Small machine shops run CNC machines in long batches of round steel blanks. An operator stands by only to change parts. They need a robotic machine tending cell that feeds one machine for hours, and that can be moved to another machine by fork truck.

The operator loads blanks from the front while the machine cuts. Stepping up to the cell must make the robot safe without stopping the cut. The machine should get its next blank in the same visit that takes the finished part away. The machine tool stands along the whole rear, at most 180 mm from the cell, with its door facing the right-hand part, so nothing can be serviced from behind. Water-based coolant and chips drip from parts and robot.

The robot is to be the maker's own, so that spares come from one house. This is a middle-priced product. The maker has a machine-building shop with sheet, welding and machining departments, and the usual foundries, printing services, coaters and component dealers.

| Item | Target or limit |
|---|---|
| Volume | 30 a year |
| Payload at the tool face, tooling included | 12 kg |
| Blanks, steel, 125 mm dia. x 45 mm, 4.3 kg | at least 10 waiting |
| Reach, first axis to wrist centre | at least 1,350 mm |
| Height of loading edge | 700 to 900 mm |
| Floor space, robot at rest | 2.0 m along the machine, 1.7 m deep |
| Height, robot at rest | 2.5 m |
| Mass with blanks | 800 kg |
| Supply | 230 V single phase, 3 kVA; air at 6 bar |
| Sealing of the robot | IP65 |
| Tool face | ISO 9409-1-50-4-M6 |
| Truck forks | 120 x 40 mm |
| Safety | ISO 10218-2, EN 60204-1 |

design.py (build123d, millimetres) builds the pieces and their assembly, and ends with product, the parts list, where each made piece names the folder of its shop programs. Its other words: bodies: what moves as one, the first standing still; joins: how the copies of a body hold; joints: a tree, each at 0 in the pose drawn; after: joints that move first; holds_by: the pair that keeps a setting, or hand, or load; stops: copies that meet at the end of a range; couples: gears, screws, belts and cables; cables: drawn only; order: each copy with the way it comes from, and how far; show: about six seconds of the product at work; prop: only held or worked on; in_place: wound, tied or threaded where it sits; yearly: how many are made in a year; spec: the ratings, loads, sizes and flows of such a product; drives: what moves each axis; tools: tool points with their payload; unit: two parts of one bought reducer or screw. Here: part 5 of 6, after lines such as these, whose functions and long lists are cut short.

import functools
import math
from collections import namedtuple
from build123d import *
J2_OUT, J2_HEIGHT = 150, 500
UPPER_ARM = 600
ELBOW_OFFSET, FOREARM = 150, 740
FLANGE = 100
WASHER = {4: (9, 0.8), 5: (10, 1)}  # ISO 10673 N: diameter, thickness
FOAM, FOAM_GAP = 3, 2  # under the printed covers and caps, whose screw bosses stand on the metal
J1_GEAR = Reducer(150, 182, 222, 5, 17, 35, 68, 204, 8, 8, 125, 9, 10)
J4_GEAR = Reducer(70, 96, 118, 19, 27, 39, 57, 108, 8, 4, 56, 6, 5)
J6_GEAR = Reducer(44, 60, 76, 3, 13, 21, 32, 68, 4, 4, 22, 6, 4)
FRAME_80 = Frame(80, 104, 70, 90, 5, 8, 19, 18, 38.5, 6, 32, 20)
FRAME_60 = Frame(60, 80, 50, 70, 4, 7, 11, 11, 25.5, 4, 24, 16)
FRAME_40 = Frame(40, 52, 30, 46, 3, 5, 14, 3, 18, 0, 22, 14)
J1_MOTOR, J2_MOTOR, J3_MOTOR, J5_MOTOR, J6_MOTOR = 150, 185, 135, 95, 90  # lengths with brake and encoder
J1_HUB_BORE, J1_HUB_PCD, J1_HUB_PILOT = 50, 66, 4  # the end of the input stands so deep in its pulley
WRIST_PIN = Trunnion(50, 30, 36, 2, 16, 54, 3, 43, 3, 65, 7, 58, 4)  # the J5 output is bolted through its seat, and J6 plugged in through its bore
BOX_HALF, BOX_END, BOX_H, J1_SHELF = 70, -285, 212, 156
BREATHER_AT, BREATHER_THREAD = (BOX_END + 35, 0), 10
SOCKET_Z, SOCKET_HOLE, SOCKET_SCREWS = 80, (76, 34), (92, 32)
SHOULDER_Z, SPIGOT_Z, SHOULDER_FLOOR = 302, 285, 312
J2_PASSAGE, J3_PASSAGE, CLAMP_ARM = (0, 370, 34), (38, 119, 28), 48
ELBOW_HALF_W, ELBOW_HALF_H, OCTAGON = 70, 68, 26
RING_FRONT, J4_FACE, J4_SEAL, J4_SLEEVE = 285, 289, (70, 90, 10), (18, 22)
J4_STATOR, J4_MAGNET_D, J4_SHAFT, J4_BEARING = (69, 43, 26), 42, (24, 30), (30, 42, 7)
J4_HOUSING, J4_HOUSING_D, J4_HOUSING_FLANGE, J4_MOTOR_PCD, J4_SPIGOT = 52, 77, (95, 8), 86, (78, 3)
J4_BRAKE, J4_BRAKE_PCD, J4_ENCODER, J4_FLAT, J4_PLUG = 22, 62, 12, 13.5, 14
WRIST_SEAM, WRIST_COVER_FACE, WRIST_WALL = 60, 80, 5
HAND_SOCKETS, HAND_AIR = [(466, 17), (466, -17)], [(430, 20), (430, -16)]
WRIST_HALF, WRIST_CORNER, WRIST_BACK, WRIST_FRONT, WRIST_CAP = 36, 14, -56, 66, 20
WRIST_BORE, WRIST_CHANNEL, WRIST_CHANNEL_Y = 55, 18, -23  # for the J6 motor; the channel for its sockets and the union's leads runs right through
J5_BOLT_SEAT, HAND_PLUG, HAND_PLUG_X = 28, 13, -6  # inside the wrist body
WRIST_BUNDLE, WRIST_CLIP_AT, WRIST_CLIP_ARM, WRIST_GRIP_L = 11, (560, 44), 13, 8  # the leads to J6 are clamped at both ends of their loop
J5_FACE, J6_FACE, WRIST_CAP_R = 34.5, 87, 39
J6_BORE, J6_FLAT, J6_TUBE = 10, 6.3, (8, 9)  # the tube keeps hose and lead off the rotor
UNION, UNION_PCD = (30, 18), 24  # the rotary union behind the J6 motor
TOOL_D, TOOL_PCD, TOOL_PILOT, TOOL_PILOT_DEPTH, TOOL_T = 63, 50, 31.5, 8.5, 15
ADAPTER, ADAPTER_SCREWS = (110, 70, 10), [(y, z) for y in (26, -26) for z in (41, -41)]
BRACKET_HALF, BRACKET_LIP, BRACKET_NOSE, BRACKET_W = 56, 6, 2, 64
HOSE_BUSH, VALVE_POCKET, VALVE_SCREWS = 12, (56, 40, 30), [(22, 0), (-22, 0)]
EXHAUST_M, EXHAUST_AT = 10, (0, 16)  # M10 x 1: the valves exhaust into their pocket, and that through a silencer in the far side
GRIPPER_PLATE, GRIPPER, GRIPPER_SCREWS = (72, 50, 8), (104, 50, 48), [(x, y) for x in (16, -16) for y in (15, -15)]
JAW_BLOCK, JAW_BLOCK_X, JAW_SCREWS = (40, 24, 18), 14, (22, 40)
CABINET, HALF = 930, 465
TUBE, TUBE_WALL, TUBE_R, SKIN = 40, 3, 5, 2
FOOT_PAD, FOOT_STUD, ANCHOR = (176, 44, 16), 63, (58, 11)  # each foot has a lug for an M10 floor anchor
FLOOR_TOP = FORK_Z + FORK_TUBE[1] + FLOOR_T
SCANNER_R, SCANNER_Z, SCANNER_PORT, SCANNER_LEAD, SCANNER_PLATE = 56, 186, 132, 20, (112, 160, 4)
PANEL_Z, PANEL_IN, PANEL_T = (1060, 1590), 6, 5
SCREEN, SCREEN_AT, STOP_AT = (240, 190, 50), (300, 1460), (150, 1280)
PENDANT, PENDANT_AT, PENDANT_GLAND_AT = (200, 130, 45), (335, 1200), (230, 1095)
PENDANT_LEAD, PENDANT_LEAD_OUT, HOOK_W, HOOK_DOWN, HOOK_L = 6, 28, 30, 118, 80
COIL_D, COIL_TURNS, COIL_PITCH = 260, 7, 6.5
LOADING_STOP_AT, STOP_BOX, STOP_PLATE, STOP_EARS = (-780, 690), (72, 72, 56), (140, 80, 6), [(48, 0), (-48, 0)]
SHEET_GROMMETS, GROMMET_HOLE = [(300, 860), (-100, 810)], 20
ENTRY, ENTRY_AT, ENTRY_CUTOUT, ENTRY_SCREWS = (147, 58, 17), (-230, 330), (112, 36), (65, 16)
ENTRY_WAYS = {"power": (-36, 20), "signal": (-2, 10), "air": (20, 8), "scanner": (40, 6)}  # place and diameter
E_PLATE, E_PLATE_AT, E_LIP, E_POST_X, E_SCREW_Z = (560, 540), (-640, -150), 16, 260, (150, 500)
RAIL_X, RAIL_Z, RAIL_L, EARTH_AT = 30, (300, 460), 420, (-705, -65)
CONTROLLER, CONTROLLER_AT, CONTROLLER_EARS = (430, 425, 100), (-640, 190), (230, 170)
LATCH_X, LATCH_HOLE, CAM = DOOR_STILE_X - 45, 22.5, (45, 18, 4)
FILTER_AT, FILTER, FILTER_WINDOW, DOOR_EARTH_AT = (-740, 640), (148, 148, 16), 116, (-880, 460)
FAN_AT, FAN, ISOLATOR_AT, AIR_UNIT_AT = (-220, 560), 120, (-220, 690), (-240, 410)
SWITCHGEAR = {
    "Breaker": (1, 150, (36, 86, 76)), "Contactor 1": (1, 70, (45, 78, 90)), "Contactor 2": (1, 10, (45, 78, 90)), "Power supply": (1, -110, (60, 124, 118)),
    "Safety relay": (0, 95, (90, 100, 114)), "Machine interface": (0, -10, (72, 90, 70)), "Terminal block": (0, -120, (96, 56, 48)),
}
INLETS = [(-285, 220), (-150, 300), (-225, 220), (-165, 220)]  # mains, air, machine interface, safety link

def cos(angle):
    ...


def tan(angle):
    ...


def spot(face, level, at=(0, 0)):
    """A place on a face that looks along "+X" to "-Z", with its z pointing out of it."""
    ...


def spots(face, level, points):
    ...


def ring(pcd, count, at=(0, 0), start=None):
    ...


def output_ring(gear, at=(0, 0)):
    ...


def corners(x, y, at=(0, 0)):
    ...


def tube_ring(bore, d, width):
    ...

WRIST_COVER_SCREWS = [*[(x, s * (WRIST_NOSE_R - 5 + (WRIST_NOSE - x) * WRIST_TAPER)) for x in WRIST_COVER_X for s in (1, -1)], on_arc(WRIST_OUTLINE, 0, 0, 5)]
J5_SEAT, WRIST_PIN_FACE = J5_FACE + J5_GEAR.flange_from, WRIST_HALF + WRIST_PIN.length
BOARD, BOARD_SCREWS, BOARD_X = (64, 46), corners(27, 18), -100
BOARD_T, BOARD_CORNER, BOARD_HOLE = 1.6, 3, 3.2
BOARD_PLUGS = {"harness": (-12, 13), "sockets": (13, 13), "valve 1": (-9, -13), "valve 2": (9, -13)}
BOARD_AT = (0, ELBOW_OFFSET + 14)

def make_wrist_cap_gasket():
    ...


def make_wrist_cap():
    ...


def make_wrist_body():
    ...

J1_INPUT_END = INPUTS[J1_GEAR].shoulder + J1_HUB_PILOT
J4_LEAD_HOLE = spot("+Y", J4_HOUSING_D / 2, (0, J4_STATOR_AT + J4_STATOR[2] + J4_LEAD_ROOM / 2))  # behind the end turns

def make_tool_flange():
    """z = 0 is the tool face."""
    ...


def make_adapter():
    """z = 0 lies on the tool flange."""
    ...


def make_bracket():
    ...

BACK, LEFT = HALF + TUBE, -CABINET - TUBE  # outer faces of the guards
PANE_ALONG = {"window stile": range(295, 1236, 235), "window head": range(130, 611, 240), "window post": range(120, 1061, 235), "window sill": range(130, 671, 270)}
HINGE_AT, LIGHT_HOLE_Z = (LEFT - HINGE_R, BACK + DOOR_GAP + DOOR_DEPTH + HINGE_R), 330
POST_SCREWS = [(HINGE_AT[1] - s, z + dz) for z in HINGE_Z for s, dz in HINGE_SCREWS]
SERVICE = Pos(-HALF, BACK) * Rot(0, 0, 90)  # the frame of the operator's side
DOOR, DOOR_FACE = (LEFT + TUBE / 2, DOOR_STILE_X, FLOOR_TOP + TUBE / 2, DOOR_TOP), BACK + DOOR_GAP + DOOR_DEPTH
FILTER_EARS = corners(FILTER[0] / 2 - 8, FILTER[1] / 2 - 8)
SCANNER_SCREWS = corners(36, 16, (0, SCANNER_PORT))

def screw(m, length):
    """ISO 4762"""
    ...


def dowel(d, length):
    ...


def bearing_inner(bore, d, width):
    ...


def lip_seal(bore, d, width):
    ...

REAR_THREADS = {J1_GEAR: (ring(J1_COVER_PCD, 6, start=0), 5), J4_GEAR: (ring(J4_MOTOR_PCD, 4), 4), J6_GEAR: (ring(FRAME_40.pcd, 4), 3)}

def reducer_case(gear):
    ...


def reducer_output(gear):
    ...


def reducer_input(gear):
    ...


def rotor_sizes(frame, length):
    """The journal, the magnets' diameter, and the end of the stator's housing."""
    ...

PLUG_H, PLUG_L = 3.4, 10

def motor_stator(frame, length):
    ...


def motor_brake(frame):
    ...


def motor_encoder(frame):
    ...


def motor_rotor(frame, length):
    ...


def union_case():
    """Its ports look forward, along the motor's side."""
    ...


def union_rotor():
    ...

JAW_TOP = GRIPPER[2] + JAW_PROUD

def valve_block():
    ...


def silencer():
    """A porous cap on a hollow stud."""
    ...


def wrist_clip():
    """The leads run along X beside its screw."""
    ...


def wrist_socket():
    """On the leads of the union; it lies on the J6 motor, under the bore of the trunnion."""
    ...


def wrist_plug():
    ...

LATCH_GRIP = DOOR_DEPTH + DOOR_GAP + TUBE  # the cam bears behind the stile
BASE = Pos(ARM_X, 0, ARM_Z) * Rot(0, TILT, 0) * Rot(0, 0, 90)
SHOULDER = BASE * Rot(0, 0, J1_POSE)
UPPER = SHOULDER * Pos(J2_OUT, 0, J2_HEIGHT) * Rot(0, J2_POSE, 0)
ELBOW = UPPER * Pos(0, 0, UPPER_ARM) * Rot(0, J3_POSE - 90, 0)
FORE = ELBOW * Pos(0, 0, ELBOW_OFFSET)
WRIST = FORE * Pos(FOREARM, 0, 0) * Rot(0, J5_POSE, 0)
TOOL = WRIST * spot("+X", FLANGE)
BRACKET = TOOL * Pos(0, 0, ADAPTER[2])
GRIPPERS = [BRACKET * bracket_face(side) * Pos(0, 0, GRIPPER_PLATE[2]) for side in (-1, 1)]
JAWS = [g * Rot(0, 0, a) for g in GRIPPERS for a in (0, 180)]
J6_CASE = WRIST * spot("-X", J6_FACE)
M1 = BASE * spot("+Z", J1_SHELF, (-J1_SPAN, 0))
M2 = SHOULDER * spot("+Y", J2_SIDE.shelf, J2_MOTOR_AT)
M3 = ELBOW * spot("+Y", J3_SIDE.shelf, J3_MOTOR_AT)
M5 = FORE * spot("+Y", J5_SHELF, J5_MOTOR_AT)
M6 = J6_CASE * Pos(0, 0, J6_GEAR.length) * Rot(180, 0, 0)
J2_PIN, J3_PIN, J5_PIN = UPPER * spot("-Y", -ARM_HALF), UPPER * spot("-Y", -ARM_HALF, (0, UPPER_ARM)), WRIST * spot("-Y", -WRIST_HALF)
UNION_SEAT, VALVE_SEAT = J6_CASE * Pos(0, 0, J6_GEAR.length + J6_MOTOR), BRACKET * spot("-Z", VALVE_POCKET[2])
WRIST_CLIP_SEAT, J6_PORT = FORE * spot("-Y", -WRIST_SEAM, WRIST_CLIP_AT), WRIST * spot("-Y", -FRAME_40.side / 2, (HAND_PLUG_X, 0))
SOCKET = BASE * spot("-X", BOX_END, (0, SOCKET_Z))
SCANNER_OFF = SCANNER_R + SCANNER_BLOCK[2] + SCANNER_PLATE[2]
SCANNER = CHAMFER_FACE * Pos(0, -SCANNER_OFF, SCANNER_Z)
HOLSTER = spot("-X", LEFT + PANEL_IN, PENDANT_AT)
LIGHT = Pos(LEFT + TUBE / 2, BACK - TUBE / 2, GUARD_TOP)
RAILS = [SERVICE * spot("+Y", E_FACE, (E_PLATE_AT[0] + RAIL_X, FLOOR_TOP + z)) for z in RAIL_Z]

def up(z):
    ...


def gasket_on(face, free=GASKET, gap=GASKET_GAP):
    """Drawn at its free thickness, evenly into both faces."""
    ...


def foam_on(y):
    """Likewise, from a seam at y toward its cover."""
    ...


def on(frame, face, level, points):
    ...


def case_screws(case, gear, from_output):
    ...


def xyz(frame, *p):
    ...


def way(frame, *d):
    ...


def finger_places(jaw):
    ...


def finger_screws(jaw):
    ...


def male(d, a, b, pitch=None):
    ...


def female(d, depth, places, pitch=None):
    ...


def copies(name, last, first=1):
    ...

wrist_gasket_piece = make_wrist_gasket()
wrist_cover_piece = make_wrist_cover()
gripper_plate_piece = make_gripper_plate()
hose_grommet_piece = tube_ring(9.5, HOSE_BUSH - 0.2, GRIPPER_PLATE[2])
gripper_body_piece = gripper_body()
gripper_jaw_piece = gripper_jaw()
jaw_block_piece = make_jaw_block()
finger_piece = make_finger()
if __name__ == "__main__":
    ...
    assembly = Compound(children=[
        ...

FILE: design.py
        J5_PIN * up(WRIST_PIN.length - WRIST_PIN.bearing_w) * bearing_inner(WRIST_PIN.d, WRIST_PIN.bearing_d, WRIST_PIN.bearing_w),  # J5 bearing inner-1
        J5_PIN * up(WRIST_PIN.length - WRIST_PIN.bearing_w - WRIST_PIN.seal_w - 1) * lip_seal(WRIST_PIN.d, WRIST_PIN.seal_d, WRIST_PIN.seal_w),  # Wrist seal-1
        J5_PIN * up(WRIST_PIN.length + WRIST_PIN.collar - WRIST_GRIP_L - 1) * tube_ring(WRIST_BUNDLE, WRIST_PIN.bore + 0.8, WRIST_GRIP_L),  # Trunnion bush-1
        WRIST_CLIP_SEAT * wrist_clip(),  # Wrist clip-1
        WRIST_CLIP_SEAT * up(1.5) * screw(3, 8),  # Wrist clip screw-1
        *[p * wrist_gasket_piece for p in [FORE * Rot(a, 0, 0) * foam_on(WRIST_SEAM) for a in (0, 180)]],  # Wrist gasket
        *[p * wrist_cover_piece for p in [FORE * Rot(a, 0, 0) for a in (0, 180)]],  # Wrist cover
        *[p * screw(3, 12) for p in on(FORE, "+Y", WRIST_SEAM + 5, WRIST_COVER_SCREWS) + on(FORE, "-Y", -WRIST_SEAM - 5, WRIST_COVER_SCREWS)],  # Wrist cover screw
        WRIST * make_wrist_body(),  # Wrist body-1
        gasket_on(WRIST * spot("-X", WRIST_BACK), FOAM, FOAM_GAP) * make_wrist_cap_gasket(),  # Wrist cap gasket-1
        WRIST * make_wrist_cap(),  # Wrist cap-1
        *[p * screw(3, 12) for p in on(WRIST, "-X", WRIST_BACK - 5, ring(2 * WRIST_CAP_R, 4))],  # Wrist cap screw
        J6_CASE * reducer_case(J6_GEAR),  # J6 reducer case-1
        J6_CASE * reducer_output(J6_GEAR),  # J6 reducer output-1
        J6_CASE * reducer_input(J6_GEAR),  # J6 reducer input-1
        *[p * screw(4, 16) for p in case_screws(J6_CASE, J6_GEAR, True)],  # J6 case screw
        M6 * motor_stator(FRAME_40, J6_MOTOR),  # J6 stator-1
        M6 * up(FRAME_40.brake + FRAME_40.encoder - J6_MOTOR) * motor_brake(FRAME_40),  # J6 brake-1
        M6 * up(FRAME_40.encoder - J6_MOTOR) * motor_encoder(FRAME_40),  # J6 encoder-1
        M6 * motor_rotor(FRAME_40, J6_MOTOR),  # J6 rotor-1
        *[p * screw(3, 12) for p in on(M6, "-Z", -FRAME_40.flange, ring(FRAME_40.pcd, 4))],  # J6 motor screw
        J6_CASE * tube_ring(*J6_TUBE, J6_GEAR.length + J6_MOTOR + 8),  # J6 tube-1
        UNION_SEAT * union_case(),  # Union case-1
        UNION_SEAT * union_rotor(),  # Union rotor-1
        *[p * screw(3, 25) for p in on(UNION_SEAT, "+Z", UNION[1], ring(UNION_PCD, 2))],  # Union screw
        J6_PORT * wrist_socket(),  # Wrist socket-1
        J6_PORT * wrist_plug(),  # Wrist plug-1
        TOOL * make_tool_flange(),  # Tool flange-1
        *[p * screw(4, 12) for p in on(TOOL, "+Z", -TOOL_PILOT_DEPTH, output_ring(J6_GEAR))],  # Tool flange screw
        # Double gripper
        TOOL * Pos(0, TOOL_PCD / 2, -6) * dowel(6, 12),  # Tool dowel-1
        TOOL * make_adapter(),  # Adapter-1
        *[p * screw(6, 10) for p in on(TOOL, "+Z", ADAPTER[2] - 6.5, ring(TOOL_PCD, 4))],  # Adapter screw
        BRACKET * make_bracket(),  # Bracket-1
        VALVE_SEAT * valve_block(),  # Valve block-1
        *[p * screw(3, 8) for p in on(VALVE_SEAT, "+Z", 2, VALVE_SCREWS)],  # Valve screw
        BRACKET * spot("-X", -BRACKET_W / 2, EXHAUST_AT) * silencer(),  # Silencer-1
        *[p * screw(5, 20) for p in on(TOOL, "-Z", 0, ADAPTER_SCREWS)],  # Bracket screw
        *[p * gripper_plate_piece for p in [g * up(-GRIPPER_PLATE[2]) for g in GRIPPERS]],  # Gripper plate
        *[p * hose_grommet_piece for p in [g * up(-GRIPPER_PLATE[2]) for g in GRIPPERS]],  # Hose grommet
        *[p * gripper_body_piece for p in GRIPPERS],  # Gripper body
        *[p * screw(4, 35) for p in [p for g in GRIPPERS for p in on(g, "+Z", GRIPPER[2] - 30, GRIPPER_SCREWS)]],  # Gripper screw
        JAWS[0] * gripper_jaw_piece,  # Gripper jaw-1
        JAWS[0] * up(JAW_TOP) * jaw_block_piece,  # Jaw block-1
        *[p * screw(5, 20) for p in on(JAWS[0], "+Z", JAW_TOP + JAW_BLOCK[2] - 6, [(x, 0) for x in JAW_SCREWS])],  # Jaw screw
        *[p * finger_piece for p in finger_places(JAWS[0])],  # Finger
        *[p * screw(5, 16) for p in finger_screws(JAWS[0])],  # Finger screw
        JAWS[1] * gripper_jaw_piece,  # Gripper jaw-2
        JAWS[1] * up(JAW_TOP) * jaw_block_piece,  # Jaw block-2
        *[p * screw(5, 20) for p in on(JAWS[1], "+Z", JAW_TOP + JAW_BLOCK[2] - 6, [(x, 0) for x in JAW_SCREWS])],  # Jaw screw
        *[p * finger_piece for p in finger_places(JAWS[1])],  # Finger
        *[p * screw(5, 16) for p in finger_screws(JAWS[1])],  # Finger screw
        JAWS[2] * gripper_jaw_piece,  # Gripper jaw-3
        JAWS[2] * up(JAW_TOP) * jaw_block_piece,  # Jaw block-3
        *[p * screw(5, 20) for p in on(JAWS[2], "+Z", JAW_TOP + JAW_BLOCK[2] - 6, [(x, 0) for x in JAW_SCREWS])],  # Jaw screw
        *[p * finger_piece for p in finger_places(JAWS[2])],  # Finger
        *[p * screw(5, 16) for p in finger_screws(JAWS[2])],  # Finger screw
        JAWS[3] * gripper_jaw_piece,  # Gripper jaw-4
        JAWS[3] * up(JAW_TOP) * jaw_block_piece,  # Jaw block-4
        *[p * screw(5, 20) for p in on(JAWS[3], "+Z", JAW_TOP + JAW_BLOCK[2] - 6, [(x, 0) for x in JAW_SCREWS])],  # Jaw screw
        *[p * finger_piece for p in finger_places(JAWS[3])],  # Finger
        *[p * screw(5, 16) for p in finger_screws(JAWS[3])],  # Finger screw
    ])


# ================================================================ how it works and goes together
def hinge(name, on_body, moves, frame, axis, limits=None, pose=0):
    joint = {"name": name, "type": "hinge", "on": on_body, "moves": moves, "at": xyz(frame, 0, 0, 0), "axis": way(frame, *axis)}
    return {**joint, "range": [limits[0] - pose, limits[1] - pose]} if limits else joint


def put(what, frame, direction, travel):
    return {"put": [what] if isinstance(what, str) else what, "from": way(frame, *direction), "travel": travel}


def led(what, frame, *moves):
    """Several straight moves, from its place outward."""
    return {"put": [what] if isinstance(what, str) else what, "path": [way(frame, *m) for m in moves]}


def pose(*angles):
    return {f"J{k}": angle for k, angle in enumerate(angles, 1)}


def pairs(a, b, how):
    return [[x, y, how] for x in ([a] if isinstance(a, str) else a) for y in ([b] if isinstance(b, str) else b)]


X, Y, Z, NX, NY, NZ = (1, 0, 0), (0, 1, 0), (0, 0, 1), (-1, 0, 0), (0, -1, 0), (0, 0, -1)
CELL = Location()


def motor_parts(j):
    return [f"{j} {part}-1" for part in ("stator", "brake", "encoder", "rotor")]


def reducer_parts(j):
    return [f"{j} reducer {part}-1" for part in ("case", "output", "input")]


def motor_group(j, frame, plate_copy, flanges, pulley_copy, washer, end_screw):
    return {"group": f"{j} motor", "steps": [{"put": motor_parts(j)}, put(plate_copy, frame, Z, 50), put(copies(f"{j} motor screw", 4), frame, NZ, 200),
                                             *[put(what, frame, Z, 30) for what in (flanges[0], pulley_copy, flanges[1], washer, end_screw)]]}


def bearing_rings(j):
    return [f"{j} bearing outer-1", f"{j} bearing inner-1"]


def cover_group(k, case, seal):
    """Seal and bearing are pressed into the input cover on the bench."""
    return {"group": f"J{k} cover", "steps": [{"put": [f"J{k} input cover-1"]}, *[put(what, case, Z, 40) for what in (seal, bearing_rings(f"J{k} input"), copies("Grease plug", 2 * k, 2 * k - 1))]]}


def trunnion_group(j, frame, pin):
    return {"group": f"{j} trunnion", "steps": [{"put": [pin]}, put(bearing_rings(j), frame, NZ, 40)]}


def trunnion_steps(j, frame, seal):
    return [put(what, frame, Z, 110) for what in (seal, f"@{j} trunnion", copies(f"{j} trunnion screw", 4))]


def cover_steps(j, frame, counts):
    return [put(what, frame, d, 80) for kind, d, n in zip(("belt", "cable"), (Y, NY), counts) for what in (f"{j} {kind} gasket-1", f"{j} {kind} cover-1", copies(f"{j} {kind} cover screw", n))]


def gripper_steps(k):
    g, jaws = GRIPPERS[k], (2 * k + 1, 2 * k + 2)
    steps = [put(f"Gripper plate-{k + 1}", g, Z, 20), put(f"Hose grommet-{k + 1}", g, Z, 15)]
    steps += [put([f"Gripper body-{k + 1}", *[f"Gripper jaw-{n}" for n in jaws]], g, Z, 30), put(copies("Gripper screw", 4 * k + 4, 4 * k + 1), g, Z, 75)]
    for n in jaws:
        steps += [put(f"Jaw block-{n}", g, Z, 20), put(copies("Jaw screw", 2 * n, 2 * n - 1), g, Z, 35)]
        for i, side in enumerate((NY, Y)):
            steps += [put(f"Finger-{2 * n - 1 + i}", JAWS[n - 1], side, 30), put(copies("Finger screw", 4 * n - 2 + 2 * i, 4 * n - 3 + 2 * i), JAWS[n - 1], side, 30)]
    return steps


RIVETED = [f"{name.capitalize()}-1" for name, along in PANE_ALONG.items() for _ in along] + [post for post in copies("Plate post", 2) for _ in E_SCREW_Z] + ["Hinge stile-1"] * len(POST_SCREWS)
J1_RATIO, J2_RATIO, J3_RATIO, J4_RATIO, J5_RATIO, J6_RATIO = 32.54, 93, 81, 50, 80, 50

# ---------------------------------------------------------------- wiring
# In the arm they lie in one braided sleeve, padded to the bore of each clamp, which is not drawn
def leg(body, frame, *points):
    return [(body, (frame * Pos(*p)).position) for p in points]


def fixed(*points):
    return leg("ground", CELL, *points)


def inside(*points):
    """In the frame of the operator's side."""
    return leg("ground", SERVICE, *points)


def headings(route):
    return [(b - a).normalized() for (_, a), (_, b) in zip(route, route[1:])]


def cable(d, finish, route):
    """Straight from corner to corner, each corner rounded to 3.4 diameters."""
    ways = headings(route)
    marks = [(*route[0], ways[0])]
    for (body, corner), a, b in zip(route[1:], ways, ways[1:]):
        setback = max(3.4 * d * tan(a.get_angle(b) / 2), d)
        marks += [(body, corner - a * setback, a), (body, corner + b * setback, b)]
    marks.append((*route[-1], ways[-1]))
    return {"d": d, "finish": finish, "through": [[body, [round(v, 2) for v in p], [round(v, 4) for v in w]] for body, p, w in marks]}


def lane(route, side):
    """The corners of a route, shifted to the side so that the leads of a harness lie next to each other."""
    ways, shifted = headings(route), []
    for (body, corner), a, b in zip(route, ways[:1] + ways, ways + ways[-1:]):
        side -= a * (side.dot(a + b) / a.dot(a + b))
        shifted.append((body, corner + side))
        side -= b * side.dot(b)
    return shifted


LOOP_Y = 178  # the harness crosses over inside the cable covers
# J1 and J5 wind and unwind a loop between two clamps. Were it all twist, that would be 250 degrees a metre at J1 and 320 at J5.
J1_LOOP = [(-112, 0, SOCKET_Z), (-62, 0, SOCKET_Z), (-22, -62, 55), (42, -82, 40), (90, -25, 35), (75, 50, 35), (10, 84, 40), (-30, 48, 62), (0, 0, 104)]
CLIP_Y, CLIP_Z, GRIP_Y = -WRIST_SEAM - WRIST_BUNDLE / 2 - 1.5, WRIST_CLIP_AT[1] - WRIST_CLIP_ARM, WRIST_GRIP_L + 3 - WRIST_PIN_FACE - WRIST_PIN.collar
J5_LOOP = [(WRIST_CLIP_AT[0] - FOREARM + 20, CLIP_Y, CLIP_Z), (14, -65, 34), (35, -65, 14), (35, -65, -14), (13, -65, -38), (-42, -65, -38), (-42, -70, 0), (0, -70, 0)]
HARNESS = [
    *leg("ground", BASE, J1_LOOP[-1]),
    *leg("shoulder", SHOULDER, (0, 0, SHOULDER_FLOOR + 28), *[(J2_PASSAGE[0], y, J2_PASSAGE[1]) for y in (-60, -LOOP_Y)], (J2_OUT, -LOOP_Y, J2_HEIGHT)),
    *leg("upper arm", UPPER, (0, 0, 0), (-22, 20, 300), (0, 0, UPPER_ARM)),
    *leg("elbow", ELBOW, (0, -LOOP_Y, 0), *[(J3_PASSAGE[0], y, J3_PASSAGE[1]) for y in (-LOOP_Y, -30)], (95, 0, ELBOW_OFFSET)),
    *leg("forearm", FORE, (335, 0, 0), (470, 0, 0), (518, 0, 0), (518, CLIP_Y, CLIP_Z)),
    *leg("forearm", FORE * Pos(FOREARM, 0, 0), *J5_LOOP),
    *leg("wrist", WRIST, (0, GRIP_Y, 0)),
]
IN_ELBOW, AT_J4 = 11, 12  # corners passed before a lead leaves the harness
POWER, SIGNAL, HOSE, EARTH = "orange rubber", "green rubber", "blue plastic", "yellow rubber"


def harness(u, v, first=0, last=None):
    return lane(HARNESS, Vector(way(BASE, u, v, 0)))[first:last]


def from_socket(d, u, v, level, last=None):
    """From the base's socket round the J1 motor, through the clamp and the loop, and up the harness."""
    loop = lane([HARNESS[1], *leg("ground", BASE, *J1_LOOP[::-1])], Vector(way(BASE, u, v, 0)))[:0:-1]
    s, z = math.copysign(1, (BASE.inverse() * Pos(loop[0][1])).position.Y), SOCKET_Z + level
    return leg("ground", BASE, *[(x, s * (35.5 - d), z) for x in (BOX_END, BOX_END + d + 4)], (-242, s * 52, z), (-160, s * 52, z)) + loop + harness(u, v, 1, last)


def in_dome(u, v, rise, *points):
    """A service loop, so that the J2 motor is plugged in outside the shoulder."""
    return leg("shoulder", BASE, (u, v, SHOULDER_FLOOR + rise)) + leg("shoulder", SHOULDER, *points)


def in_wrist(x, y, z):
    """A plug of the J6 drive, under the bore of the trunnion."""
    return leg("wrist", WRIST, (x, y, z))


MOTORS = {
    "J1": ("ground", M1, FRAME_80, J1_MOTOR), "J2": ("shoulder", M2, FRAME_80, J2_MOTOR), "J3": ("elbow", M3, FRAME_80, J3_MOTOR),
    "J5": ("forearm", M5, FRAME_60, J5_MOTOR),
}


def to_stator(j, out=0, behind=0):
    """Ends in the stator's plug, coming from the side or from behind."""
    body, place, frame, length = MOTORS[j]
    x, y, z = -frame.side / 2 - 3.3, 0.08 * frame.side, rotor_sizes(frame, length)[2] + 2 + PLUG_L / 2
    return leg(body, place, *[(x - out, y, z - behind)] * bool(out or behind), (x, y, z))


def to_encoder(j, out):
    body, place, frame, length = MOTORS[j]
    return leg(body, place, *[(-frame.side / 2 - k, 0, frame.encoder - length - 1 - PLUG_L / 2) for k in (out, 0)])


def brake_lead(j):
    """The brake's pair goes on from the motor's plug."""
    body, place, frame, length = MOTORS[j]
    end = rotor_sizes(frame, length)[2]
    return cable(2.5, POWER, leg(body, place, *[(-frame.side / 2 - 1.5, -0.08 * frame.side, z) for z in (end + 4, end - frame.brake + PLUG_L)]))


def board_plug(name, out):
    return leg("elbow", ELBOW * spot("+X", BOARD_X + BOARD_T, BOARD_AT), *[(*BOARD_PLUGS[name], z) for z in (1, out)])


def to_gripper(k, x, y):
    """From the valve block's side to a port of the gripper."""
    return leg("hand", GRIPPERS[k], (x, y, -GRIPPER_PLATE[2] - 25.5 - x), (x, y, 8))


def terminal(name, side, dx=0, out=32, depth=26):
    """A terminal on top (1) of a device on the rails or under it (-1), and the corner where its wire turns."""
    rail, x, (_, height, _) = SWITCHGEAR[name]
    return leg("ground", RAILS[rail], *[(x + dx, -side * (height / 2 + k), depth) for k in (0, out)])


def wire(d, finish, start, end, *via):
    return cable(d, finish, start + inside(*via) + end[::-1])


def controller_port(x, y=0):
    top = FLOOR_TOP + CONTROLLER[2]
    return inside((x, y, top), (x, y, top + 60))


def inlet(k):
    """The inner end of a fitting in the gland plate."""
    x, z = INLETS[k]
    return inside((x, BACK - 10, z), (x, BACK - 110, z))


def through_entry(name, x, y, out):
    """Round the end of the electrical plate at y, along its back at x, and through the partition."""
    at, z = ENTRY_AT[0] + ENTRY_WAYS[name][0], ENTRY_AT[1]
    return fixed((x, y, z), (x, at, z), (out, at, z))


def to_arm(name, finish, start, k):
    """Down from the entry, so that nothing drips toward it, and up to the plug on the arm's base."""
    plug = leg("ground", SOCKET, *[(20 - 22 * k, y, z) for y, z in ((240 + 24 * k, 140), (0, 140), (0, 66))])
    return cable(ENTRY_WAYS[name][1], finish, start + through_entry(name, 35 * k - 230, 240 + 35 * k, 75 + 25 * k) + plug)


def from_panel(at, dy, dz, behind=25):
    """Down behind the panel, and through the window sheet."""
    y, z = SHEET_GROMMETS[0]
    return fixed((LEFT + PANEL_IN, *at), (LEFT + behind, *at), (LEFT + 22, y + dy, z + dz), (-850, y + dy, z + dz))


def pendant_coil():
    """Down from the pendant, turn after turn over the hook, and into the gland."""
    top, step = HOOK_DOWN - PENDANT_LEAD / 2, 30
    turn = ring(COIL_D, 360 // step, (0, top + COIL_D / 2 * cos(step / 2)), step / 2 - 90)
    turns = [(*p, PENDANT_LEAD_OUT + COIL_PITCH * k * step / 360) for k, p in enumerate((turn * COIL_TURNS)[:-2])]
    gland = (PENDANT_GLAND_AT[0] - PENDANT_AT[0], PENDANT_AT[1] - PENDANT_GLAND_AT[1], turns[-1][2])
    return leg("ground", HOLSTER, (0, PENDANT[1] / 2, PENDANT_LEAD_OUT), (0, top, PENDANT_LEAD_OUT), *turns, gland)


CONTROLLER_SIDE, AIR_PORT_Y, EARTH_TOP = CONTROLLER_AT[0] + CONTROLLER[0] / 2, BACK + SKIN + 36, FLOOR_TOP + 6
ISOLATOR_IN, ISOLATOR_OUT = [inside(*[(ISOLATOR_AT[0] + s * 18, BACK - k, ISOLATOR_AT[1] - 20) for k in (64, 150)]) for s in (1, -1)]
J4_LEAD_X, J4_BRAKE_X = J4_FACE - J4_GEAR.length - J4_LEAD_HOLE.position.Z, J4_FACE - J4_GEAR.length - J4_HOUSING - J4_BRAKE
LOADING_STOP_X, AIR_SUPPLY_X = -CABINET - 25, AIR_UNIT_AT[0] - 70
J6_PLUG_Y, HAND_PLUG_Y, UNION_PORT_X = -FRAME_40.side / 2 - 3.3, -FRAME_40.side / 2 - 16, J6_FACE - J6_GEAR.length - J6_MOTOR - 3

# Supply rails
#   230 V AC, 16 A: mains cord, isolator, breaker with 30 mA trip; on through both contactors to the controller's drives, and to the 24 V supply.
#   Earth: from the terminal block to studs on floor plate and door, to the 24 V supply and to the controller; the motor cable carries it to the arm.
#   Motor bus, 325 V DC: in the controller, which holds six servo drives (J1, J2 8 A rated and 20 A peak; J3 15 A peak; J4 8 A; J5 5 A; J6 3 A).
#   Motor leads, screened, four cores and a brake pair: J1, J2 1.5 mm2; J3 0.75 mm2; J4 to J6 0.34 mm2. The base connector bears 25 A.
#   24 V DC, 3 A: from the controller, for six brakes (one output each) and the valve board.   5 V DC, 1 A: from the controller, for six encoders.
#   24 V DC, 10 A: from the supply by four fuse terminals in the terminal block: 3.15 A for the controller's logic, which stays on in a stop, and the screen;
#   2 A for safety relay, contactor coils and scanner; 2 A for I/O module and light; 1 A for the fan.
#   Air, 6 bar: filter regulator, bulkhead, base plug, rotary union behind J6, valve block in the hand, two hoses to each gripper; out by the silencer.
#   The two air fittings on the forearm are plugged spares without hoses
# Drivers and inputs
#   J1 to J6: drive n and brake output n by the orange lead of that motor, from which the brake's pair goes on (J4: a lead of its own); encoder input n by its green lead. J6 takes all on one plug.
#   Gripper valves: two controller outputs, switched on the valve board and led through the union's slip ring. Jaw switches and hand sockets: the controller's hand inputs.
#   Light column and air pressure switch: the I/O module, which also serves the machine tool's socket. Fan: terminal block. Screen: controller.
# Safety relay: two channels each, but for the reset and the contactors' feedback
#   Inputs: 1, 2 the stop buttons; 3, 4, 5 the pendant's stop button, key selector and enabling switch, looped through the controller's pendant socket;
#   6 the scanner's inner field; 7, 8 the machine tool's stop and its door (safety socket); 9 the reset on the panel and the contactors' feedback; 10 spare.
#   Outputs: 1 the contactors; to the controller 2 emergency stop, 3 protective stop, 4 teach speed, 5 machine zone; to the machine tool 6 emergency stop, 7 guard closed; 8 spare.
#   Emergency stop (1, 2, 3, 7): the drives brake under control; after 0.5 s the brakes close, safe torque off follows and both contactors drop. The machine tool stops too. Reset restarts.
#   Protective stop (6): the arm stops on its path and is watched at standstill, with the drives on. A machine tool with its door shut cuts on. Reset restarts, once the field is clear.
#   The scanner's outer field slows the arm first, by a controller input.
#   Machine door (8): it stops nothing. Open, it frees the zone inside the machine for the arm, and the scanner's field stands in for the door (output 7); shut, it bars that zone.
#   Teach (4): the scanner is muted, the speed is held under 250 mm/s, and the arm moves only while the enabling switch (5) is held half way.
CABLES = [
    # Mains
    wire(10, "black rubber", inside((INLETS[0][0], BACK + 90, 5), (INLETS[0][0], BACK + 90, INLETS[0][1]), (INLETS[0][0], BACK - 85, INLETS[0][1])), ISOLATOR_IN),
    wire(8, "black rubber", ISOLATOR_OUT, terminal("Breaker", 1, out=60, depth=40)),
    wire(6, "black rubber", terminal("Breaker", -1, -8), terminal("Contactor 1", -1, 10)),
    wire(6, "black rubber", terminal("Contactor 1", 1), terminal("Contactor 2", 1)),
    wire(8, "black rubber", terminal("Contactor 2", -1, 8, 40, 45), controller_port(-575), (-585, 0, 515)),
    wire(5, "black rubber", terminal("Breaker", -1, 8, 45, 14), terminal("Power supply", -1, 15, 26, 14)),
    wire(4, EARTH, inside(*[(INLETS[0][0], BACK - k, INLETS[0][1]) for k in (10, 40)], (-330, 380, 300)), terminal("Terminal block", -1, 40), (-385, 60, 340)),
    wire(4, EARTH, terminal("Terminal block", -1, 28), inside((*EARTH_AT, EARTH_TOP), (*EARTH_AT, EARTH_TOP + 40))),
    wire(4, EARTH, terminal("Terminal block", -1, 16, 50), leg("door", SERVICE, *[(DOOR_EARTH_AT[0], DOOR_FACE - k, DOOR_EARTH_AT[1]) for k in (12, 60)]), (-715, 200, 300), (-860, 400, 280)),
    wire(4, EARTH, terminal("Terminal block", -1, 4), controller_port(-725)),
    wire(4, EARTH, terminal("Terminal block", 1, 12, 20), terminal("Power supply", -1, 2, 20)),
    # 24 V and safety circuits
    wire(5, "grey rubber", terminal("Terminal block", -1, -20), controller_port(-755)),
    wire(5, "grey rubber", terminal("Power supply", -1, -15, 26), terminal("Terminal block", 1, -35, 22)),
    wire(4, "grey rubber", terminal("Terminal block", 1, 40, 36), terminal("Machine interface", 1, -25, 19)),
    wire(4, "grey rubber", terminal("Terminal block", 1, 28, 44, 20), terminal("Safety relay", 1, -38, 22, 20)),
    wire(3, "grey rubber", terminal("Safety relay", 1, -24, 20, 56), terminal("Contactor 1", -1, -12, 20, 56)),
    wire(3, "grey rubber", terminal("Safety relay", 1, -34, 20, 66), terminal("Contactor 2", -1, -12, 20, 58)),
    wire(8, "yellow rubber", terminal("Safety relay", -1, -34, 36), controller_port(-548)),  # both stops, teach speed and machine zone
    wire(6, "yellow rubber", terminal("Safety relay", -1, -20), controller_port(-530)),  # the pendant's three switches
    wire(5, SIGNAL, terminal("Machine interface", -1, -20), controller_port(-655)),
    wire(7, "grey rubber", terminal("Machine interface", -1, 0, 30, 40), inlet(2), (-620, 120, 360)),
    wire(8, "yellow rubber", terminal("Safety relay", -1, 4, 60, 48), inlet(3), (-380, 120, 290)),
    wire(4, "grey rubber", terminal("Machine interface", -1, 24, 16, 56), inside(*[(AIR_UNIT_AT[0], y, AIR_UNIT_AT[1]) for y in (BACK + SKIN, BACK - 80)]), (-596, 60, 385)),
    wire(4, "grey rubber", terminal("Terminal block", 1, -15, 30), inside((FAN_AT[0], BACK - 19, FAN_AT[1] - FAN / 2), (FAN_AT[0], BACK - 19, FAN_AT[1] - 90), (FAN_AT[0] - 40, 380, FAN_AT[1] - 90)), (-745, 30, 492)),
    wire(5, "grey rubber", from_panel(STOP_AT, -3, 1.6), terminal("Safety relay", 1, 30, 30, 70), (-485, 30, 514)),
    wire(5, "grey rubber", fixed(*[(LOADING_STOP_X, y, LOADING_STOP_AT[1]) for y in (LOADING_STOP_AT[0] + STOP_BOX[0] / 2, -520)], (LOADING_STOP_X, -520, SHEET_GROMMETS[1][1]),
                                 *[(x, *SHEET_GROMMETS[1]) for x in (LOADING_STOP_X, -850)]), terminal("Safety relay", 1, 14, 30, 70), (-501, 30, 514)),
    wire(5, SIGNAL, from_panel(SCREEN_AT, 3, 1.6), controller_port(-470, 300)),
    wire(PENDANT_LEAD, "grey rubber", pendant_coil() + from_panel(PENDANT_GLAND_AT, 0, -3.6, 35)[1:], controller_port(-500, 330)),
    wire(5, "grey rubber", leg("ground", LIGHT, (0, 0, 22)) + fixed(*[(x, y, FLOOR_TOP + LIGHT_HOLE_Z) for x, y in ((LEFT + TUBE / 2, BACK - TUBE / 2), (LEFT + TUBE / 2, 345), (-800, 345))]),
         terminal("Machine interface", 1, 0, 24, 40), (-610, 40, 503)),
    wire(6, "yellow rubber", leg("ground", SCANNER, *[(0, k, SCANNER_PORT) for k in (SCANNER_R, SCANNER_OFF + 60)]) + fixed((330, -290, 200), (190, -290, 200)) + through_entry("scanner", -125, 345, 150)[::-1],
         terminal("Safety relay", -1, 30, 30, 70), (-300, -60, 365)),
    wire(3, "grey rubber", terminal("Safety relay", -1, 38, 50, 20), controller_port(-460)),  # the scanner's outer field
    # Air, and the machine cables
    cable(8, HOSE, inside((AIR_UNIT_AT[0] - 21, AIR_PORT_Y, AIR_UNIT_AT[1]), (AIR_SUPPLY_X, AIR_PORT_Y, AIR_UNIT_AT[1]), (AIR_SUPPLY_X, AIR_PORT_Y + 20, 5))),
    cable(8, HOSE, inside((AIR_UNIT_AT[0] + 21, AIR_PORT_Y, AIR_UNIT_AT[1]), (INLETS[1][0], AIR_PORT_Y, AIR_UNIT_AT[1]), *[(INLETS[1][0], BACK + SKIN + k, INLETS[1][1]) for k in (70, 22)])),
    to_arm("power", POWER, inside(*[(x, 20, 205) for x in (CONTROLLER_SIDE, -265)]), 0), to_arm("signal", SIGNAL, inside(*[(x, 60, 205) for x in (CONTROLLER_SIDE, -230)]), 1), to_arm("air", HOSE, inlet(1), 2),
    # Motors, brakes and encoders
    cable(9, POWER, leg("ground", BASE, (BOX_END, 8, 74)) + to_stator("J1")),
    cable(3, SIGNAL, leg("ground", BASE, (BOX_END, -8, 70), (-258, -8, 70)) + to_encoder("J1", 24)),
    cable(9, POWER, from_socket(9, -6, 9, 5, 1) + in_dome(-6, 9, 32, (-75, -25, 346), (-105, 52, 360)) + to_stator("J2")),
    cable(3, SIGNAL, from_socket(3, 10, -0.2, 9.5, 1) + in_dome(10, -0.2, 12, (25, 45, 323), (-60, 75, 326)) + to_encoder("J2", 60)),
    cable(8, POWER, from_socket(8, -2.8, -8.5, -12.5, IN_ELBOW) + to_stator("J3", 9, 75)),
    cable(3, SIGNAL, from_socket(3, -7.4, -2.2, -13, IN_ELBOW) + to_encoder("J3", 28)),
    cable(5, POWER, from_socket(5, 6.8, 4.6, 13.5, IN_ELBOW) + leg("elbow", ELBOW, (100, 0, 96), (J4_LEAD_X, 0, 96), (J4_LEAD_X, 0, ELBOW_OFFSET - J4_STATOR[0] / 2 + 3.5))),
    cable(3, SIGNAL, from_socket(3, 5.2, -5.4, -3.8, IN_ELBOW) + leg("elbow", FORE, (115, -21, 0), (J4_BRAKE_X - J4_ENCODER, -21, 0))),
    cable(2.5, POWER, from_socket(2.5, 8.8, -4, 3.5, IN_ELBOW) + leg("elbow", FORE, (120, 0, -32), (J4_BRAKE_X, 0, -32))),
    cable(4.5, POWER, from_socket(4.5, 1.5, 6.5, 12, AT_J4 + 1) + leg("forearm", FORE, (450, 16, 4)) + to_stator("J5", 40)),
    cable(3, SIGNAL, from_socket(3, 6.6, -1.7, 6.4, AT_J4 + 1) + leg("forearm", FORE, (450, 14, -14), (500, -12, -20)) + to_encoder("J5", 22)),
    cable(4.5, POWER, from_socket(4.5, 2.8, -1, 0) + in_wrist(7, J6_PLUG_Y, -2)),
    cable(3, SIGNAL, from_socket(3, -0.1, -3.7, -7) + in_wrist(7, J6_PLUG_Y, 3)),
    *[brake_lead(j) for j in MOTORS],
    # Hand: air, valve leads and jaw switches go by the wrist plug to the union, so that nothing is twisted by J6
    cable(4, HOSE, from_socket(4, -0.4, 2.7, -2) + in_wrist(-3, HAND_PLUG_Y, -2.5)),
    cable(2.5, "grey rubber", from_socket(2.5, -3.5, 1.3, -9.5) + in_wrist(-4.5, HAND_PLUG_Y, 1.5)),

    cable(3, "grey rubber", from_socket(3, -6.1, 2.3, -6, IN_ELBOW) + board_plug("harness", 60)[::-1]),
    *[cable(2, "grey rubber", board_plug(name, 70) + harness(u, v, IN_ELBOW) + in_wrist(x, HAND_PLUG_Y, z)) for name, u, v, x, z in (("valve 1", -1.3, -0.3, -1.5, 1), ("valve 2", -3.3, -2, -1.5, 4))],
    *[cable(d, finish, leg("wrist", WRIST, *[(x, WRIST_CHANNEL_Y, z) for x in (HAND_PLUG_X - HAND_PLUG / 2, UNION_PORT_X)])) for d, finish, z in ((4, HOSE, -2.5), (4, "grey rubber", 2.5))],
    *[cable(d, finish, leg("hand", BRACKET, *[(x, 0, z) for z in (J6_FACE - J6_GEAR.length - J6_MOTOR - 8 - FLANGE - ADAPTER[2], VALVE_POCKET[2] - 22)])) for d, finish, x in ((4, HOSE, 1.7), (3, "grey rubber", -2))],
    *[cable(d, finish, to_gripper(k, x, y)) for k in (0, 1) for d, finish, x, y in ((3, HOSE, -1, 2), (3, HOSE, -1, -2), (2.5, "grey rubber", 2, 0))],
    cable(3, "grey rubber", board_plug("sockets", 70) + harness(-6.1, 2.3, IN_ELBOW, AT_J4 + 1)
          + leg("forearm", FORE, (400, 14, 14), *[(HAND_SOCKETS[0][0], y, HAND_SOCKETS[0][1]) for y in (28, ELBOW_HALF_W - 9)])),
    cable(3, "grey rubber", leg("forearm", FORE, *[(HAND_SOCKETS[k][0] - 4, y, HAND_SOCKETS[k][1]) for k, y in ((0, ELBOW_HALF_W - 9), (0, 44), (1, 44), (1, ELBOW_HALF_W - 9))])),
]

product = {
    "name": "Machine tending cell with a tilted six-axis arm",
    "yearly": 30,
    "pieces": {
        "Floor plate": {"folder": "floor_plate", "material": "mild steel S235", "finish": "#2e2e30 paint"},
        "Fork tube": {"folder": "fork_tube", "material": "mild steel S235", "finish": "#2e2e30 paint"},
        "Foot pad": {"folder": "foot_pad", "material": "mild steel S235", "finish": "#2e2e30 paint"},
        "Levelling foot": {"bought": "levelling foot M16, pad 66, with anchor lug", "finish": "blackened steel", "material": "steel", "grams": 350, "threads": [male(16, 17, FOOT_STUD)]},
        "Foot nut": {"bought": "ISO4035 M16", "finish": "zinc steel"},
        "Stand cheek": {"folder": "stand_cheek", "material": "mild steel S235", "finish": "#2e2e30 paint"},
        "Stand gusset": {"folder": "stand_gusset", "material": "mild steel S235", "finish": "#2e2e30 paint"},
        "Mounting plate": {"folder": "mounting_plate", "material": "mild steel S235", "finish": "#2e2e30 paint"},
        "Base dowel": {"bought": "ISO2338 8x24"},
        "Diamond pin": {"bought": "diamond locating pin 8 x 24, hardened and ground", "finish": "steel", "material": "steel", "grams": 8},
        "Plate post": {"folder": "plate_post", "material": "mild steel S235", "finish": "#f4f4f2 paint"},
        "Hatch gasket": {"folder": "hatch_gasket", "material": "rubber NBR", "finish": "black rubber"},
        "Hatch": {"folder": "hatch", "material": "aluminium 5052-H32", "finish": "#f4f4f2 paint"},
        "Hatch screw": {"bought": "ISO7380 M4x14", "finish": "blackened steel"},
        "Front post": {"folder": "front_post", "material": "mild steel S235", "finish": "#f4f4f2 paint"},
        "Rear post": {"folder": "rear_post", "material": "mild steel S235", "finish": "#f4f4f2 paint"},
        "Table rail": {"folder": "table_rail", "material": "mild steel S235", "finish": "#f4f4f2 paint"},
        "Table side": {"folder": "table_side", "material": "mild steel S235", "finish": "#f4f4f2 paint"},
        "Table brace": {"folder": "table_brace", "material": "mild steel S235", "finish": "#f4f4f2 paint"},
        "Deck": {"folder": "deck", "material": "mild steel S235", "finish": "#f4f4f2 paint"},
        "Grid pin": {"bought": "ISO2338 6x10"},
        "Weld nut": {"bought": "blind square weld nut M8, unplated", "finish": "steel", "material": "steel", "grams": 19, "threads": female(8, 14, [spot("-Z", -1)])},
        "Front skin": {"folder": "front_skin", "material": "mild steel S235", "finish": "#d9d9d9 paint"},
        "Side skin": {"folder": "side_skin", "material": "mild steel S235", "finish": "#f4f4f2 paint"},
        "Entry frame": {"bought": "split cable entry frame for a 112 x 36 cut-out, with gasket and grommets, IP65", "finish": "black plastic", "material": "PA6", "grams": 130},
        "Entry screw": {"bought": "ISO4762 M5x25", "finish": "stainless steel"},
        "Entry nut": {"bought": "ISO4032 M5", "finish": "stainless steel"},
        "Drain spigot": {"bought": "weld-on hose spigot 32, unplated", "finish": "#2e2e30 paint", "material": "steel", "grams": 110},
        "Grid plate": {"folder": "grid_plate", "material": "aluminium 5052-H32", "finish": "#444446 paint"},
        "Knob": {"bought": "star knob DIN 6336, 44 with M8 stud", "finish": "black plastic", "material": "PA6", "grams": 35, "threads": [male(8, 0, -20)]},
        "Blank": {"bought": "sawn steel blank 125 x 45", "finish": "#b0a69c paint", "material": "steel", "grams": 4330, "prop": True},
        "Corner post": {"folder": "corner_post", "material": "mild steel S235", "finish": "#f4f4f2 paint"},
        "Post cap": {"folder": "post_cap", "material": "mild steel S235", "finish": "#f4f4f2 paint"},
        "Back post": {"folder": "back_post", "material": "mild steel S235", "finish": "#f4f4f2 paint"},
        "Back top rail": {"folder": "back_top_rail", "material": "mild steel S235", "finish": "#f4f4f2 paint"},
        "Back rail": {"folder": "back_rail", "material": "mild steel S235", "finish": "#f4f4f2 paint"},
        "Back sheet": {"folder": "back_sheet", "material": "mild steel S235", "finish": "#d9d9d9 paint"},
        "Door stile": {"folder": "door_stile", "material": "mild steel S235", "finish": "#f4f4f2 paint"},
        "Hinge stile": {"folder": "hinge_stile", "material": "mild steel S235", "finish": "#f4f4f2 paint"},
        "Door head": {"folder": "door_head", "material": "mild steel S235", "finish": "#f4f4f2 paint"},
        "Gland plate": {"folder": "gland_plate", "material": "mild steel S235", "finish": "#f4f4f2 paint"},
        "Guard rail": {"folder": "guard_rail", "material": "mild steel S235", "finish": "#f4f4f2 paint"},
        "Guard corner": {"folder": "guard_corner", "material": "mild steel S235", "finish": "#f4f4f2 paint"},
        "Guard post": {"folder": "guard_post", "material": "mild steel S235", "finish": "#f4f4f2 paint"},
        "Window stile": {"folder": "window_stile", "material": "mild steel S235", "finish": "#f4f4f2 paint"},
        "Window head": {"folder": "window_head", "material": "mild steel S235", "finish": "#f4f4f2 paint"},
        "Window corner": {"folder": "window_corner", "material": "mild steel S235", "finish": "#f4f4f2 paint"},
        "Window post": {"folder": "window_post", "material": "mild steel S235", "finish": "#f4f4f2 paint"},
        "Window sill": {"folder": "window_sill", "material": "mild steel S235", "finish": "#f4f4f2 paint"},
        "Window sheet": {"folder": "window_sheet", "material": "mild steel S235", "finish": "#f4f4f2 paint"},
        "Panel plate": {"folder": "panel_plate", "material": "mild steel S235", "finish": "#f4f4f2 paint"},
        "Stop plate": {"folder": "stop_plate", "material": "mild steel S235", "finish": "#f4f4f2 paint"},
        "Pane": {"folder": "pane", "material": "PC", "finish": "clear"},
        "Pane frame": {"folder": "pane_frame", "material": "mild steel S235", "finish": "#f4f4f2 paint"},
        "Rivet nut": {"bought": "knurled blind rivet nut M5, flush head", "finish": "zinc steel", "material": "steel", "grams": 1.5, "threads": female(5, 6.5, [up(-4)])},
        "Pane screw": {"bought": "ISO7380 M5x25", "finish": "stainless steel"},
        "Post grommet": {"bought": "grommet 20 x 3, bore 14", "finish": "black rubber", "material": "rubber", "grams": 2},
        "Sheet grommet": {"bought": "grommet 20 x 2, bore 14", "finish": "black rubber", "material": "rubber", "grams": 2},
        "Light base": {"bought": "status light column 24 V 3 W, red, amber and green", "finish": "black plastic", "material": "PC", "grams": 60, "threads": [male(12, 0, -12)]},
        "Light lens": {"bought": "status light column 24 V 3 W, red, amber and green", "finish": "#dcdcdc plastic", "material": "PC", "grams": 70},
        "Light cap": {"bought": "status light column 24 V 3 W, red, amber and green", "finish": "black plastic", "material": "PC", "grams": 15},
        "Touch screen": {"bought": "touch screen 10 inch 24 V 10 W", "finish": "dark grey plastic", "material": "ABS", "grams": 1400},
        "Stop box": {"bought": "emergency stop station, two channels, 24 V, with reset button", "finish": "yellow plastic", "material": "PC", "grams": 180},
        "Stop button": {"bought": "emergency stop station, two channels, 24 V, with reset button", "finish": "red plastic", "material": "PC", "grams": 30},
        "Reset button": {"bought": "emergency stop station, two channels, 24 V, with reset button", "finish": "blue plastic", "material": "PC", "grams": 3},
        "Loading stop box": {"bought": "emergency stop station, two channels, 24 V", "finish": "yellow plastic", "material": "PC", "grams": 160},
        "Loading stop button": {"bought": "emergency stop station, two channels, 24 V", "finish": "red plastic", "material": "PC", "grams": 30},
        "Holster": {"bought": "pendant holster with cable hook", "finish": "black plastic", "material": "ABS", "grams": 180},
        "Pendant": {"bought": "teach pendant 24 V 8 W with stop button, enabling switch and key selector", "finish": "dark grey plastic", "material": "ABS", "grams": 950},
        "Pendant stop": {"bought": "teach pendant 24 V 8 W with stop button, enabling switch and key selector", "finish": "red plastic", "material": "PC", "grams": 15},
        "Pendant gland": {"bought": "cable gland M20 x 1.5 with bend relief", "finish": "black plastic", "material": "PA6", "grams": 30, "threads": [male(20, 0, -10, 1.5)]},
        "Panel screw": {"bought": "ISO7380 M5x8", "finish": "blackened steel"},
        "Pedestal wall": {"folder": "pedestal_wall", "material": "mild steel S235", "finish": "#f4f4f2 paint"},
        "Rim": {"folder": "rim", "material": "mild steel S235", "finish": "#f4f4f2 paint"},
        "Scanner plate": {"folder": "scanner_plate", "material": "mild steel S235", "finish": "#444446 paint"},
        "Scanner block": {"folder": "scanner_block", "material": "aluminium 6061-T6", "finish": "black anodised aluminium"},
        "Scanner bush": {"bought": "split cable bush 6 for a 20 hole", "finish": "black rubber", "material": "rubber NBR", "grams": 2},
        "Front cover": {"folder": "front_cover", "material": "mild steel S235", "finish": "#444446 paint"},
        "Rear cover": {"folder": "rear_cover", "material": "mild steel S235", "finish": "#444446 paint"},
        "Level cover screw": {"bought": "ISO7380 M4x6", "finish": "blackened steel"},
        "Slope cover screw": {"bought": "ISO7380 M4x6", "finish": "blackened steel"},
        "Scanner housing": {"bought": "safety laser scanner 24 V 7 W, 275 degrees", "finish": "#d8cc10 paint", "material": "aluminium", "grams": 700, "threads": female(5, 10, spots("+Y", SCANNER_R, SCANNER_SCREWS))},
        "Scanner display": {"bought": "safety laser scanner 24 V 7 W, 275 degrees", "finish": "#38383a plastic", "material": "PC", "grams": 20},
        "Scanner plug": {"bought": "safety laser scanner 24 V 7 W, 275 degrees", "finish": "#38383a plastic", "material": "PC", "grams": 40},
        "Scanner optics": {"bought": "safety laser scanner 24 V 7 W, 275 degrees", "finish": "#38383a plastic", "material": "PC", "grams": 380},
        "Scanner cap": {"bought": "safety laser scanner 24 V 7 W, 275 degrees", "finish": "#e8e010 plastic", "material": "PC", "grams": 50},
        "Scanner screw": {"bought": "ISO4762 M5x55", "finish": "blackened steel"},
        "Electrical plate": {"folder": "electrical_plate", "material": "galvanised steel DX51D", "finish": "zinc steel"},
        "Clinch nut": {"bought": "CLINCH M4", "finish": "zinc steel"},
        "Plate foot screw": {"bought": "ISO7380 M5x16", "finish": "zinc steel"},
        "Earth screw": {"bought": "ISO4762 M6x10", "finish": "blackened steel"},
        "Rail": {"bought": "top hat rail EN 60715 35 x 7.5", "finish": "zinc steel", "material": "steel", "grams": 140},
        "Rail screw": {"bought": "ISO7380 M4x6", "finish": "zinc steel"},
        "Breaker": {"bought": "circuit breaker 230 V 16 A with 30 mA residual current trip, two poles, with rail clip", "finish": "light grey plastic", "material": "PA6", "grams": 230},
        "Contactor": {"bought": "contactor 230 V 18 A, coil 24 V 5 W, with rail clip", "finish": "dark grey plastic", "material": "PA6", "grams": 480},
        "Power supply": {"bought": "power supply 230 V to 24 V 10 A, with rail clip", "finish": "aluminium", "material": "aluminium", "grams": 900},
        "Safety relay": {"bought": "programmable safety relay 24 V 8 W, ten dual inputs, eight dual outputs with delays, with rail clip", "finish": "yellow plastic", "material": "PA6", "grams": 560},
        "Machine interface": {"bought": "remote I/O module 24 V 4 W, 16 in and 16 out, with rail clip", "finish": "light grey plastic", "material": "PA6", "grams": 220},
        "Terminal block": {"bought": "terminal block, 16 ways, 24 A, with earth terminals, four fuse terminals and rail clip", "finish": "grey plastic", "material": "PA6", "grams": 160},
        "Air unit": {"bought": "filter regulator with shut-off valve and pressure switch, 6 bar", "finish": "aluminium", "material": "aluminium", "grams": 520},
        "Air unit screw": {"bought": "ISO7380 M4x10", "finish": "zinc steel"},
        "Air unit nut": {"bought": "ISO4032 M4", "finish": "zinc steel"},
        "Controller": {"bought": "robot controller 230 V 3 kVA, six servo drives, brake outputs, safe torque off, safety-rated zone and speed limits", "finish": "#c8c8c8 paint", "material": "steel", "grams": 12500},
        "Controller screw": {"bought": "ISO4762 M6x12", "finish": "blackened steel"},
        "Door": {"folder": "door", "material": "mild steel S235", "finish": "#f4f4f2 paint"},
        "Door seal": {"bought": "clip-on edge seal with bulb", "finish": "black rubber", "material": "rubber EPDM", "grams": 240},
        "Hinge frame": {"bought": "screw-on cabinet hinge 60, opens 120 degrees", "finish": "black paint", "material": "zinc", "grams": 115},
        "Hinge leaf": {"bought": "screw-on cabinet hinge 60, opens 120 degrees", "finish": "black paint", "material": "zinc", "grams": 105},
        "Hinge screw": {"bought": "ISO7380 M5x16", "finish": "stainless steel"},
        "Door nut": {"bought": "CLINCH M5", "finish": "zinc steel"},
        "Latch housing": {"bought": "quarter-turn cabinet latch with key insert and friction seal, grip 64", "finish": "black paint", "material": "zinc", "grams": 120, "threads": [male(22, 0, 4 - LATCH_GRIP, 1.5)]},
        "Latch spindle": {"bought": "quarter-turn cabinet latch with key insert and friction seal, grip 64", "finish": "chrome", "material": "zinc", "grams": 55, "threads": female(6, 10, [spot("-Z", 0.5 - LATCH_GRIP - CAM[2])])},
        "Latch nut": {"bought": "lock nut M22 x 1.5", "finish": "zinc steel", "material": "steel", "grams": 10, "threads": female(22, 5, [up(5)], 1.5)},
        "Latch cam": {"bought": "latch cam 45 with ramps and 8 square", "finish": "zinc steel", "material": "steel", "grams": 27},
        "Latch screw": {"bought": "ISO7380 M6x8", "finish": "zinc steel"},
        "Exit filter": {"bought": "exit filter 148 with louvres and mat", "finish": "light grey plastic", "material": "ABS", "grams": 190, "threads": female(4, 10, spots("-Z", 0, FILTER_EARS))},
        "Filter screw": {"bought": "ISO7380 M4x10", "finish": "zinc steel"},
        "Door screw": {"bought": "ISO7380 M5x10", "finish": "stainless steel"},
        "Door earth screw": {"bought": "ISO7380 M5x12", "finish": "stainless steel"},
        "Door earth washer": {"bought": "serrated contact washer DIN 6798 A M5", "finish": "zinc steel", "material": "steel", "grams": 0.3},
        "Door earth nut": {"bought": "ISO4032 M5", "finish": "zinc steel"},
        "Fan": {"bought": "filter fan 120 mm 24 V 6 W", "finish": "black plastic", "material": "PBT", "grams": 260, "threads": female(4, 10, spots("-Z", 0, corners(52.5, 52.5)))},
        "Isolator": {"bought": "lockable isolator switch 230 V 25 A", "finish": "red plastic", "material": "PA6", "grams": 240, "threads": female(4, 10, spots("-Z", 0, corners(30, 30)))},
        "Door device screw": {"bought": "ISO7380 M4x10", "finish": "stainless steel"},
        "Mains gland": {"bought": "cable gland M20 x 1.5", "finish": "black plastic", "material": "PA6", "grams": 30, "threads": [male(20, 0, -12, 1.5)]},
        "Air inlet": {"bought": "bulkhead push-in fitting M20 x 1.5, 8 mm", "finish": "brass", "material": "brass", "grams": 30, "threads": [male(20, 0, -12, 1.5)]},
        "Machine socket": {"bought": "panel socket M20 x 1.5, 12 pins", "finish": "nickel", "material": "brass", "grams": 30, "threads": [male(20, 0, -12, 1.5)]},
        "Safety socket": {"bought": "keyed panel socket M20 x 1.5, 17 pins, for the safety link", "finish": "yellow plastic", "material": "brass", "grams": 30, "threads": [male(20, 0, -12, 1.5)]},
        "Inlet nut": {"bought": "lock nut M20 x 1.5", "finish": "nickel", "material": "brass", "grams": 8, "threads": female(20, 4, [up(4)], 1.5)},
        "Base": {"folder": "base", "material": "cast iron", "finish": "#f4f4f2 paint"},
        "Base bolt": {"bought": "ISO4762 M12x45", "finish": "blackened steel"},
        "Base lid gasket": {"folder": "base_lid_gasket", "material": "rubber NBR", "finish": "black rubber"},
        "Base lid": {"folder": "base_lid", "material": "aluminium 5052-H32", "finish": "#f4f4f2 paint"},
        "Breather": {"bought": "membrane breather M12 x 1.5, IP67", "finish": "black plastic", "material": "PA6", "grams": 3, "threads": [male(12, 0, -BREATHER_THREAD, 1.5)]},
        "Breather nut": {"bought": "lock nut M12 x 1.5", "finish": "black plastic", "material": "PA6", "grams": 1, "threads": female(12, 4, [up(4)], 1.5)},
        "Base lid screw": {"bought": "ISO7380 M4x14", "finish": "blackened steel"},
        "Base socket": {"bought": "keyed heavy-duty connector with latch, 25 A power, signal and air inserts", "finish": "grey paint", "material": "aluminium", "grams": 160},
        "Base plug": {"bought": "keyed heavy-duty connector with latch, 25 A power, signal and air inserts", "finish": "grey paint", "material": "aluminium", "grams": 240},
        "Socket screw": {"bought": "ISO4762 M4x10", "finish": "blackened steel"},
        "J1 reducer case": {"bought": "hollow cycloidal reducer size 50C, 32.54:1", "finish": "steel", "material": "steel", "grams": 5600, "threads": female(5, 9.5, spots("+Z", J1_GEAR.length, REAR_THREADS[J1_GEAR][0]))},
        "J1 reducer output": {"bought": "hollow cycloidal reducer size 50C, 32.54:1", "finish": "steel", "material": "steel", "grams": 7500},
        "J1 reducer input": {"bought": "hollow cycloidal reducer size 50C, 32.54:1", "finish": "steel", "material": "steel", "grams": 1500, "threads": female(4, 13, spots("+Z", J1_INPUT_END, ring(J1_HUB_PCD, 4)))},
        "J1 case screw": {"bought": "ISO4762 M8x30", "finish": "blackened steel"},
        "J1 output bolt": {"bought": "ISO4762 M10x80", "finish": "blackened steel"},
        "J1 input cover": {"folder": "j1_input_cover", "material": "aluminium 6061-T6", "finish": "aluminium"},
        "J1 input bearing outer": {"bought": "ball bearing 6815-2RS C3", "finish": "steel", "material": "steel", "grams": 88},
        "J1 input bearing inner": {"bought": "ball bearing 6815-2RS C3", "finish": "steel", "material": "steel", "grams": 60},
        "J1 input seal": {"bought": "radial shaft seal 75 x 90 x 8", "finish": "black rubber", "material": "rubber NBR", "grams": 24},
        "Grease plug": {"bought": "sealing screw plug M6", "finish": "zinc steel", "material": "steel", "grams": 3, "threads": [male(6, 0, -6)]},
        "J1 cover screw": {"bought": "ISO4762 M5x16", "finish": "blackened steel"},
        "J1 stator": {"bought": "AC servo motor 1.2 kW 200 V 3.8 N m with 24 V brake and absolute encoder", "finish": "black paint", "material": "aluminium", "grams": 2500},
        "J1 brake": {"bought": "AC servo motor 1.2 kW 200 V 3.8 N m with 24 V brake and absolute encoder", "finish": "dark grey paint", "material": "steel", "grams": 700},
        "J1 encoder": {"bought": "AC servo motor 1.2 kW 200 V 3.8 N m with 24 V brake and absolute encoder", "finish": "red plastic", "material": "PA6", "grams": 120},
        "J1 rotor": {"bought": "AC servo motor 1.2 kW 200 V 3.8 N m with 24 V brake and absolute encoder", "finish": "steel", "material": "steel", "grams": 900, "threads": female(6, 18, [up(FRAME_80.reach)])},
        "J1 motor screw": {"bought": "ISO4762 M5x14", "finish": "blackened steel"},
        "Motor plate": {"folder": "motor_plate", "material": "mild steel S235", "finish": "zinc steel"},
        "J1 plate screw": {"bought": "socket head screw M5 x 16 with captive washer, ISO 10644", "finish": "blackened steel", "material": "steel", "grams": 4.7, "threads": [male(5, 0, WASHER[5][1] - 16)]},
        "Motor pulley": {"folder": "motor_pulley", "material": "aluminium 6061-T6", "finish": "aluminium"},
        "Pulley flange": {"folder": "pulley_flange", "material": "mild steel S235", "finish": "zinc steel"},
        "J1 motor pulley": {"folder": "j1_motor_pulley", "material": "aluminium 6061-T6", "finish": "aluminium"},
        "J1 pulley flange": {"folder": "j1_pulley_flange", "material": "mild steel S235", "finish": "zinc steel"},
        "End washer": {"bought": "shaft end washer 6.4 x 25 x 2", "finish": "zinc steel", "material": "steel", "grams": 7},
        "End screw": {"bought": "ISO7380 M6x16", "finish": "blackened steel"},
        "J1 pulley": {"folder": "j1_pulley", "material": "aluminium 6061-T6", "finish": "aluminium"},
        "J1 pulley screw": {"bought": "ISO4762 M4x35", "finish": "blackened steel"},
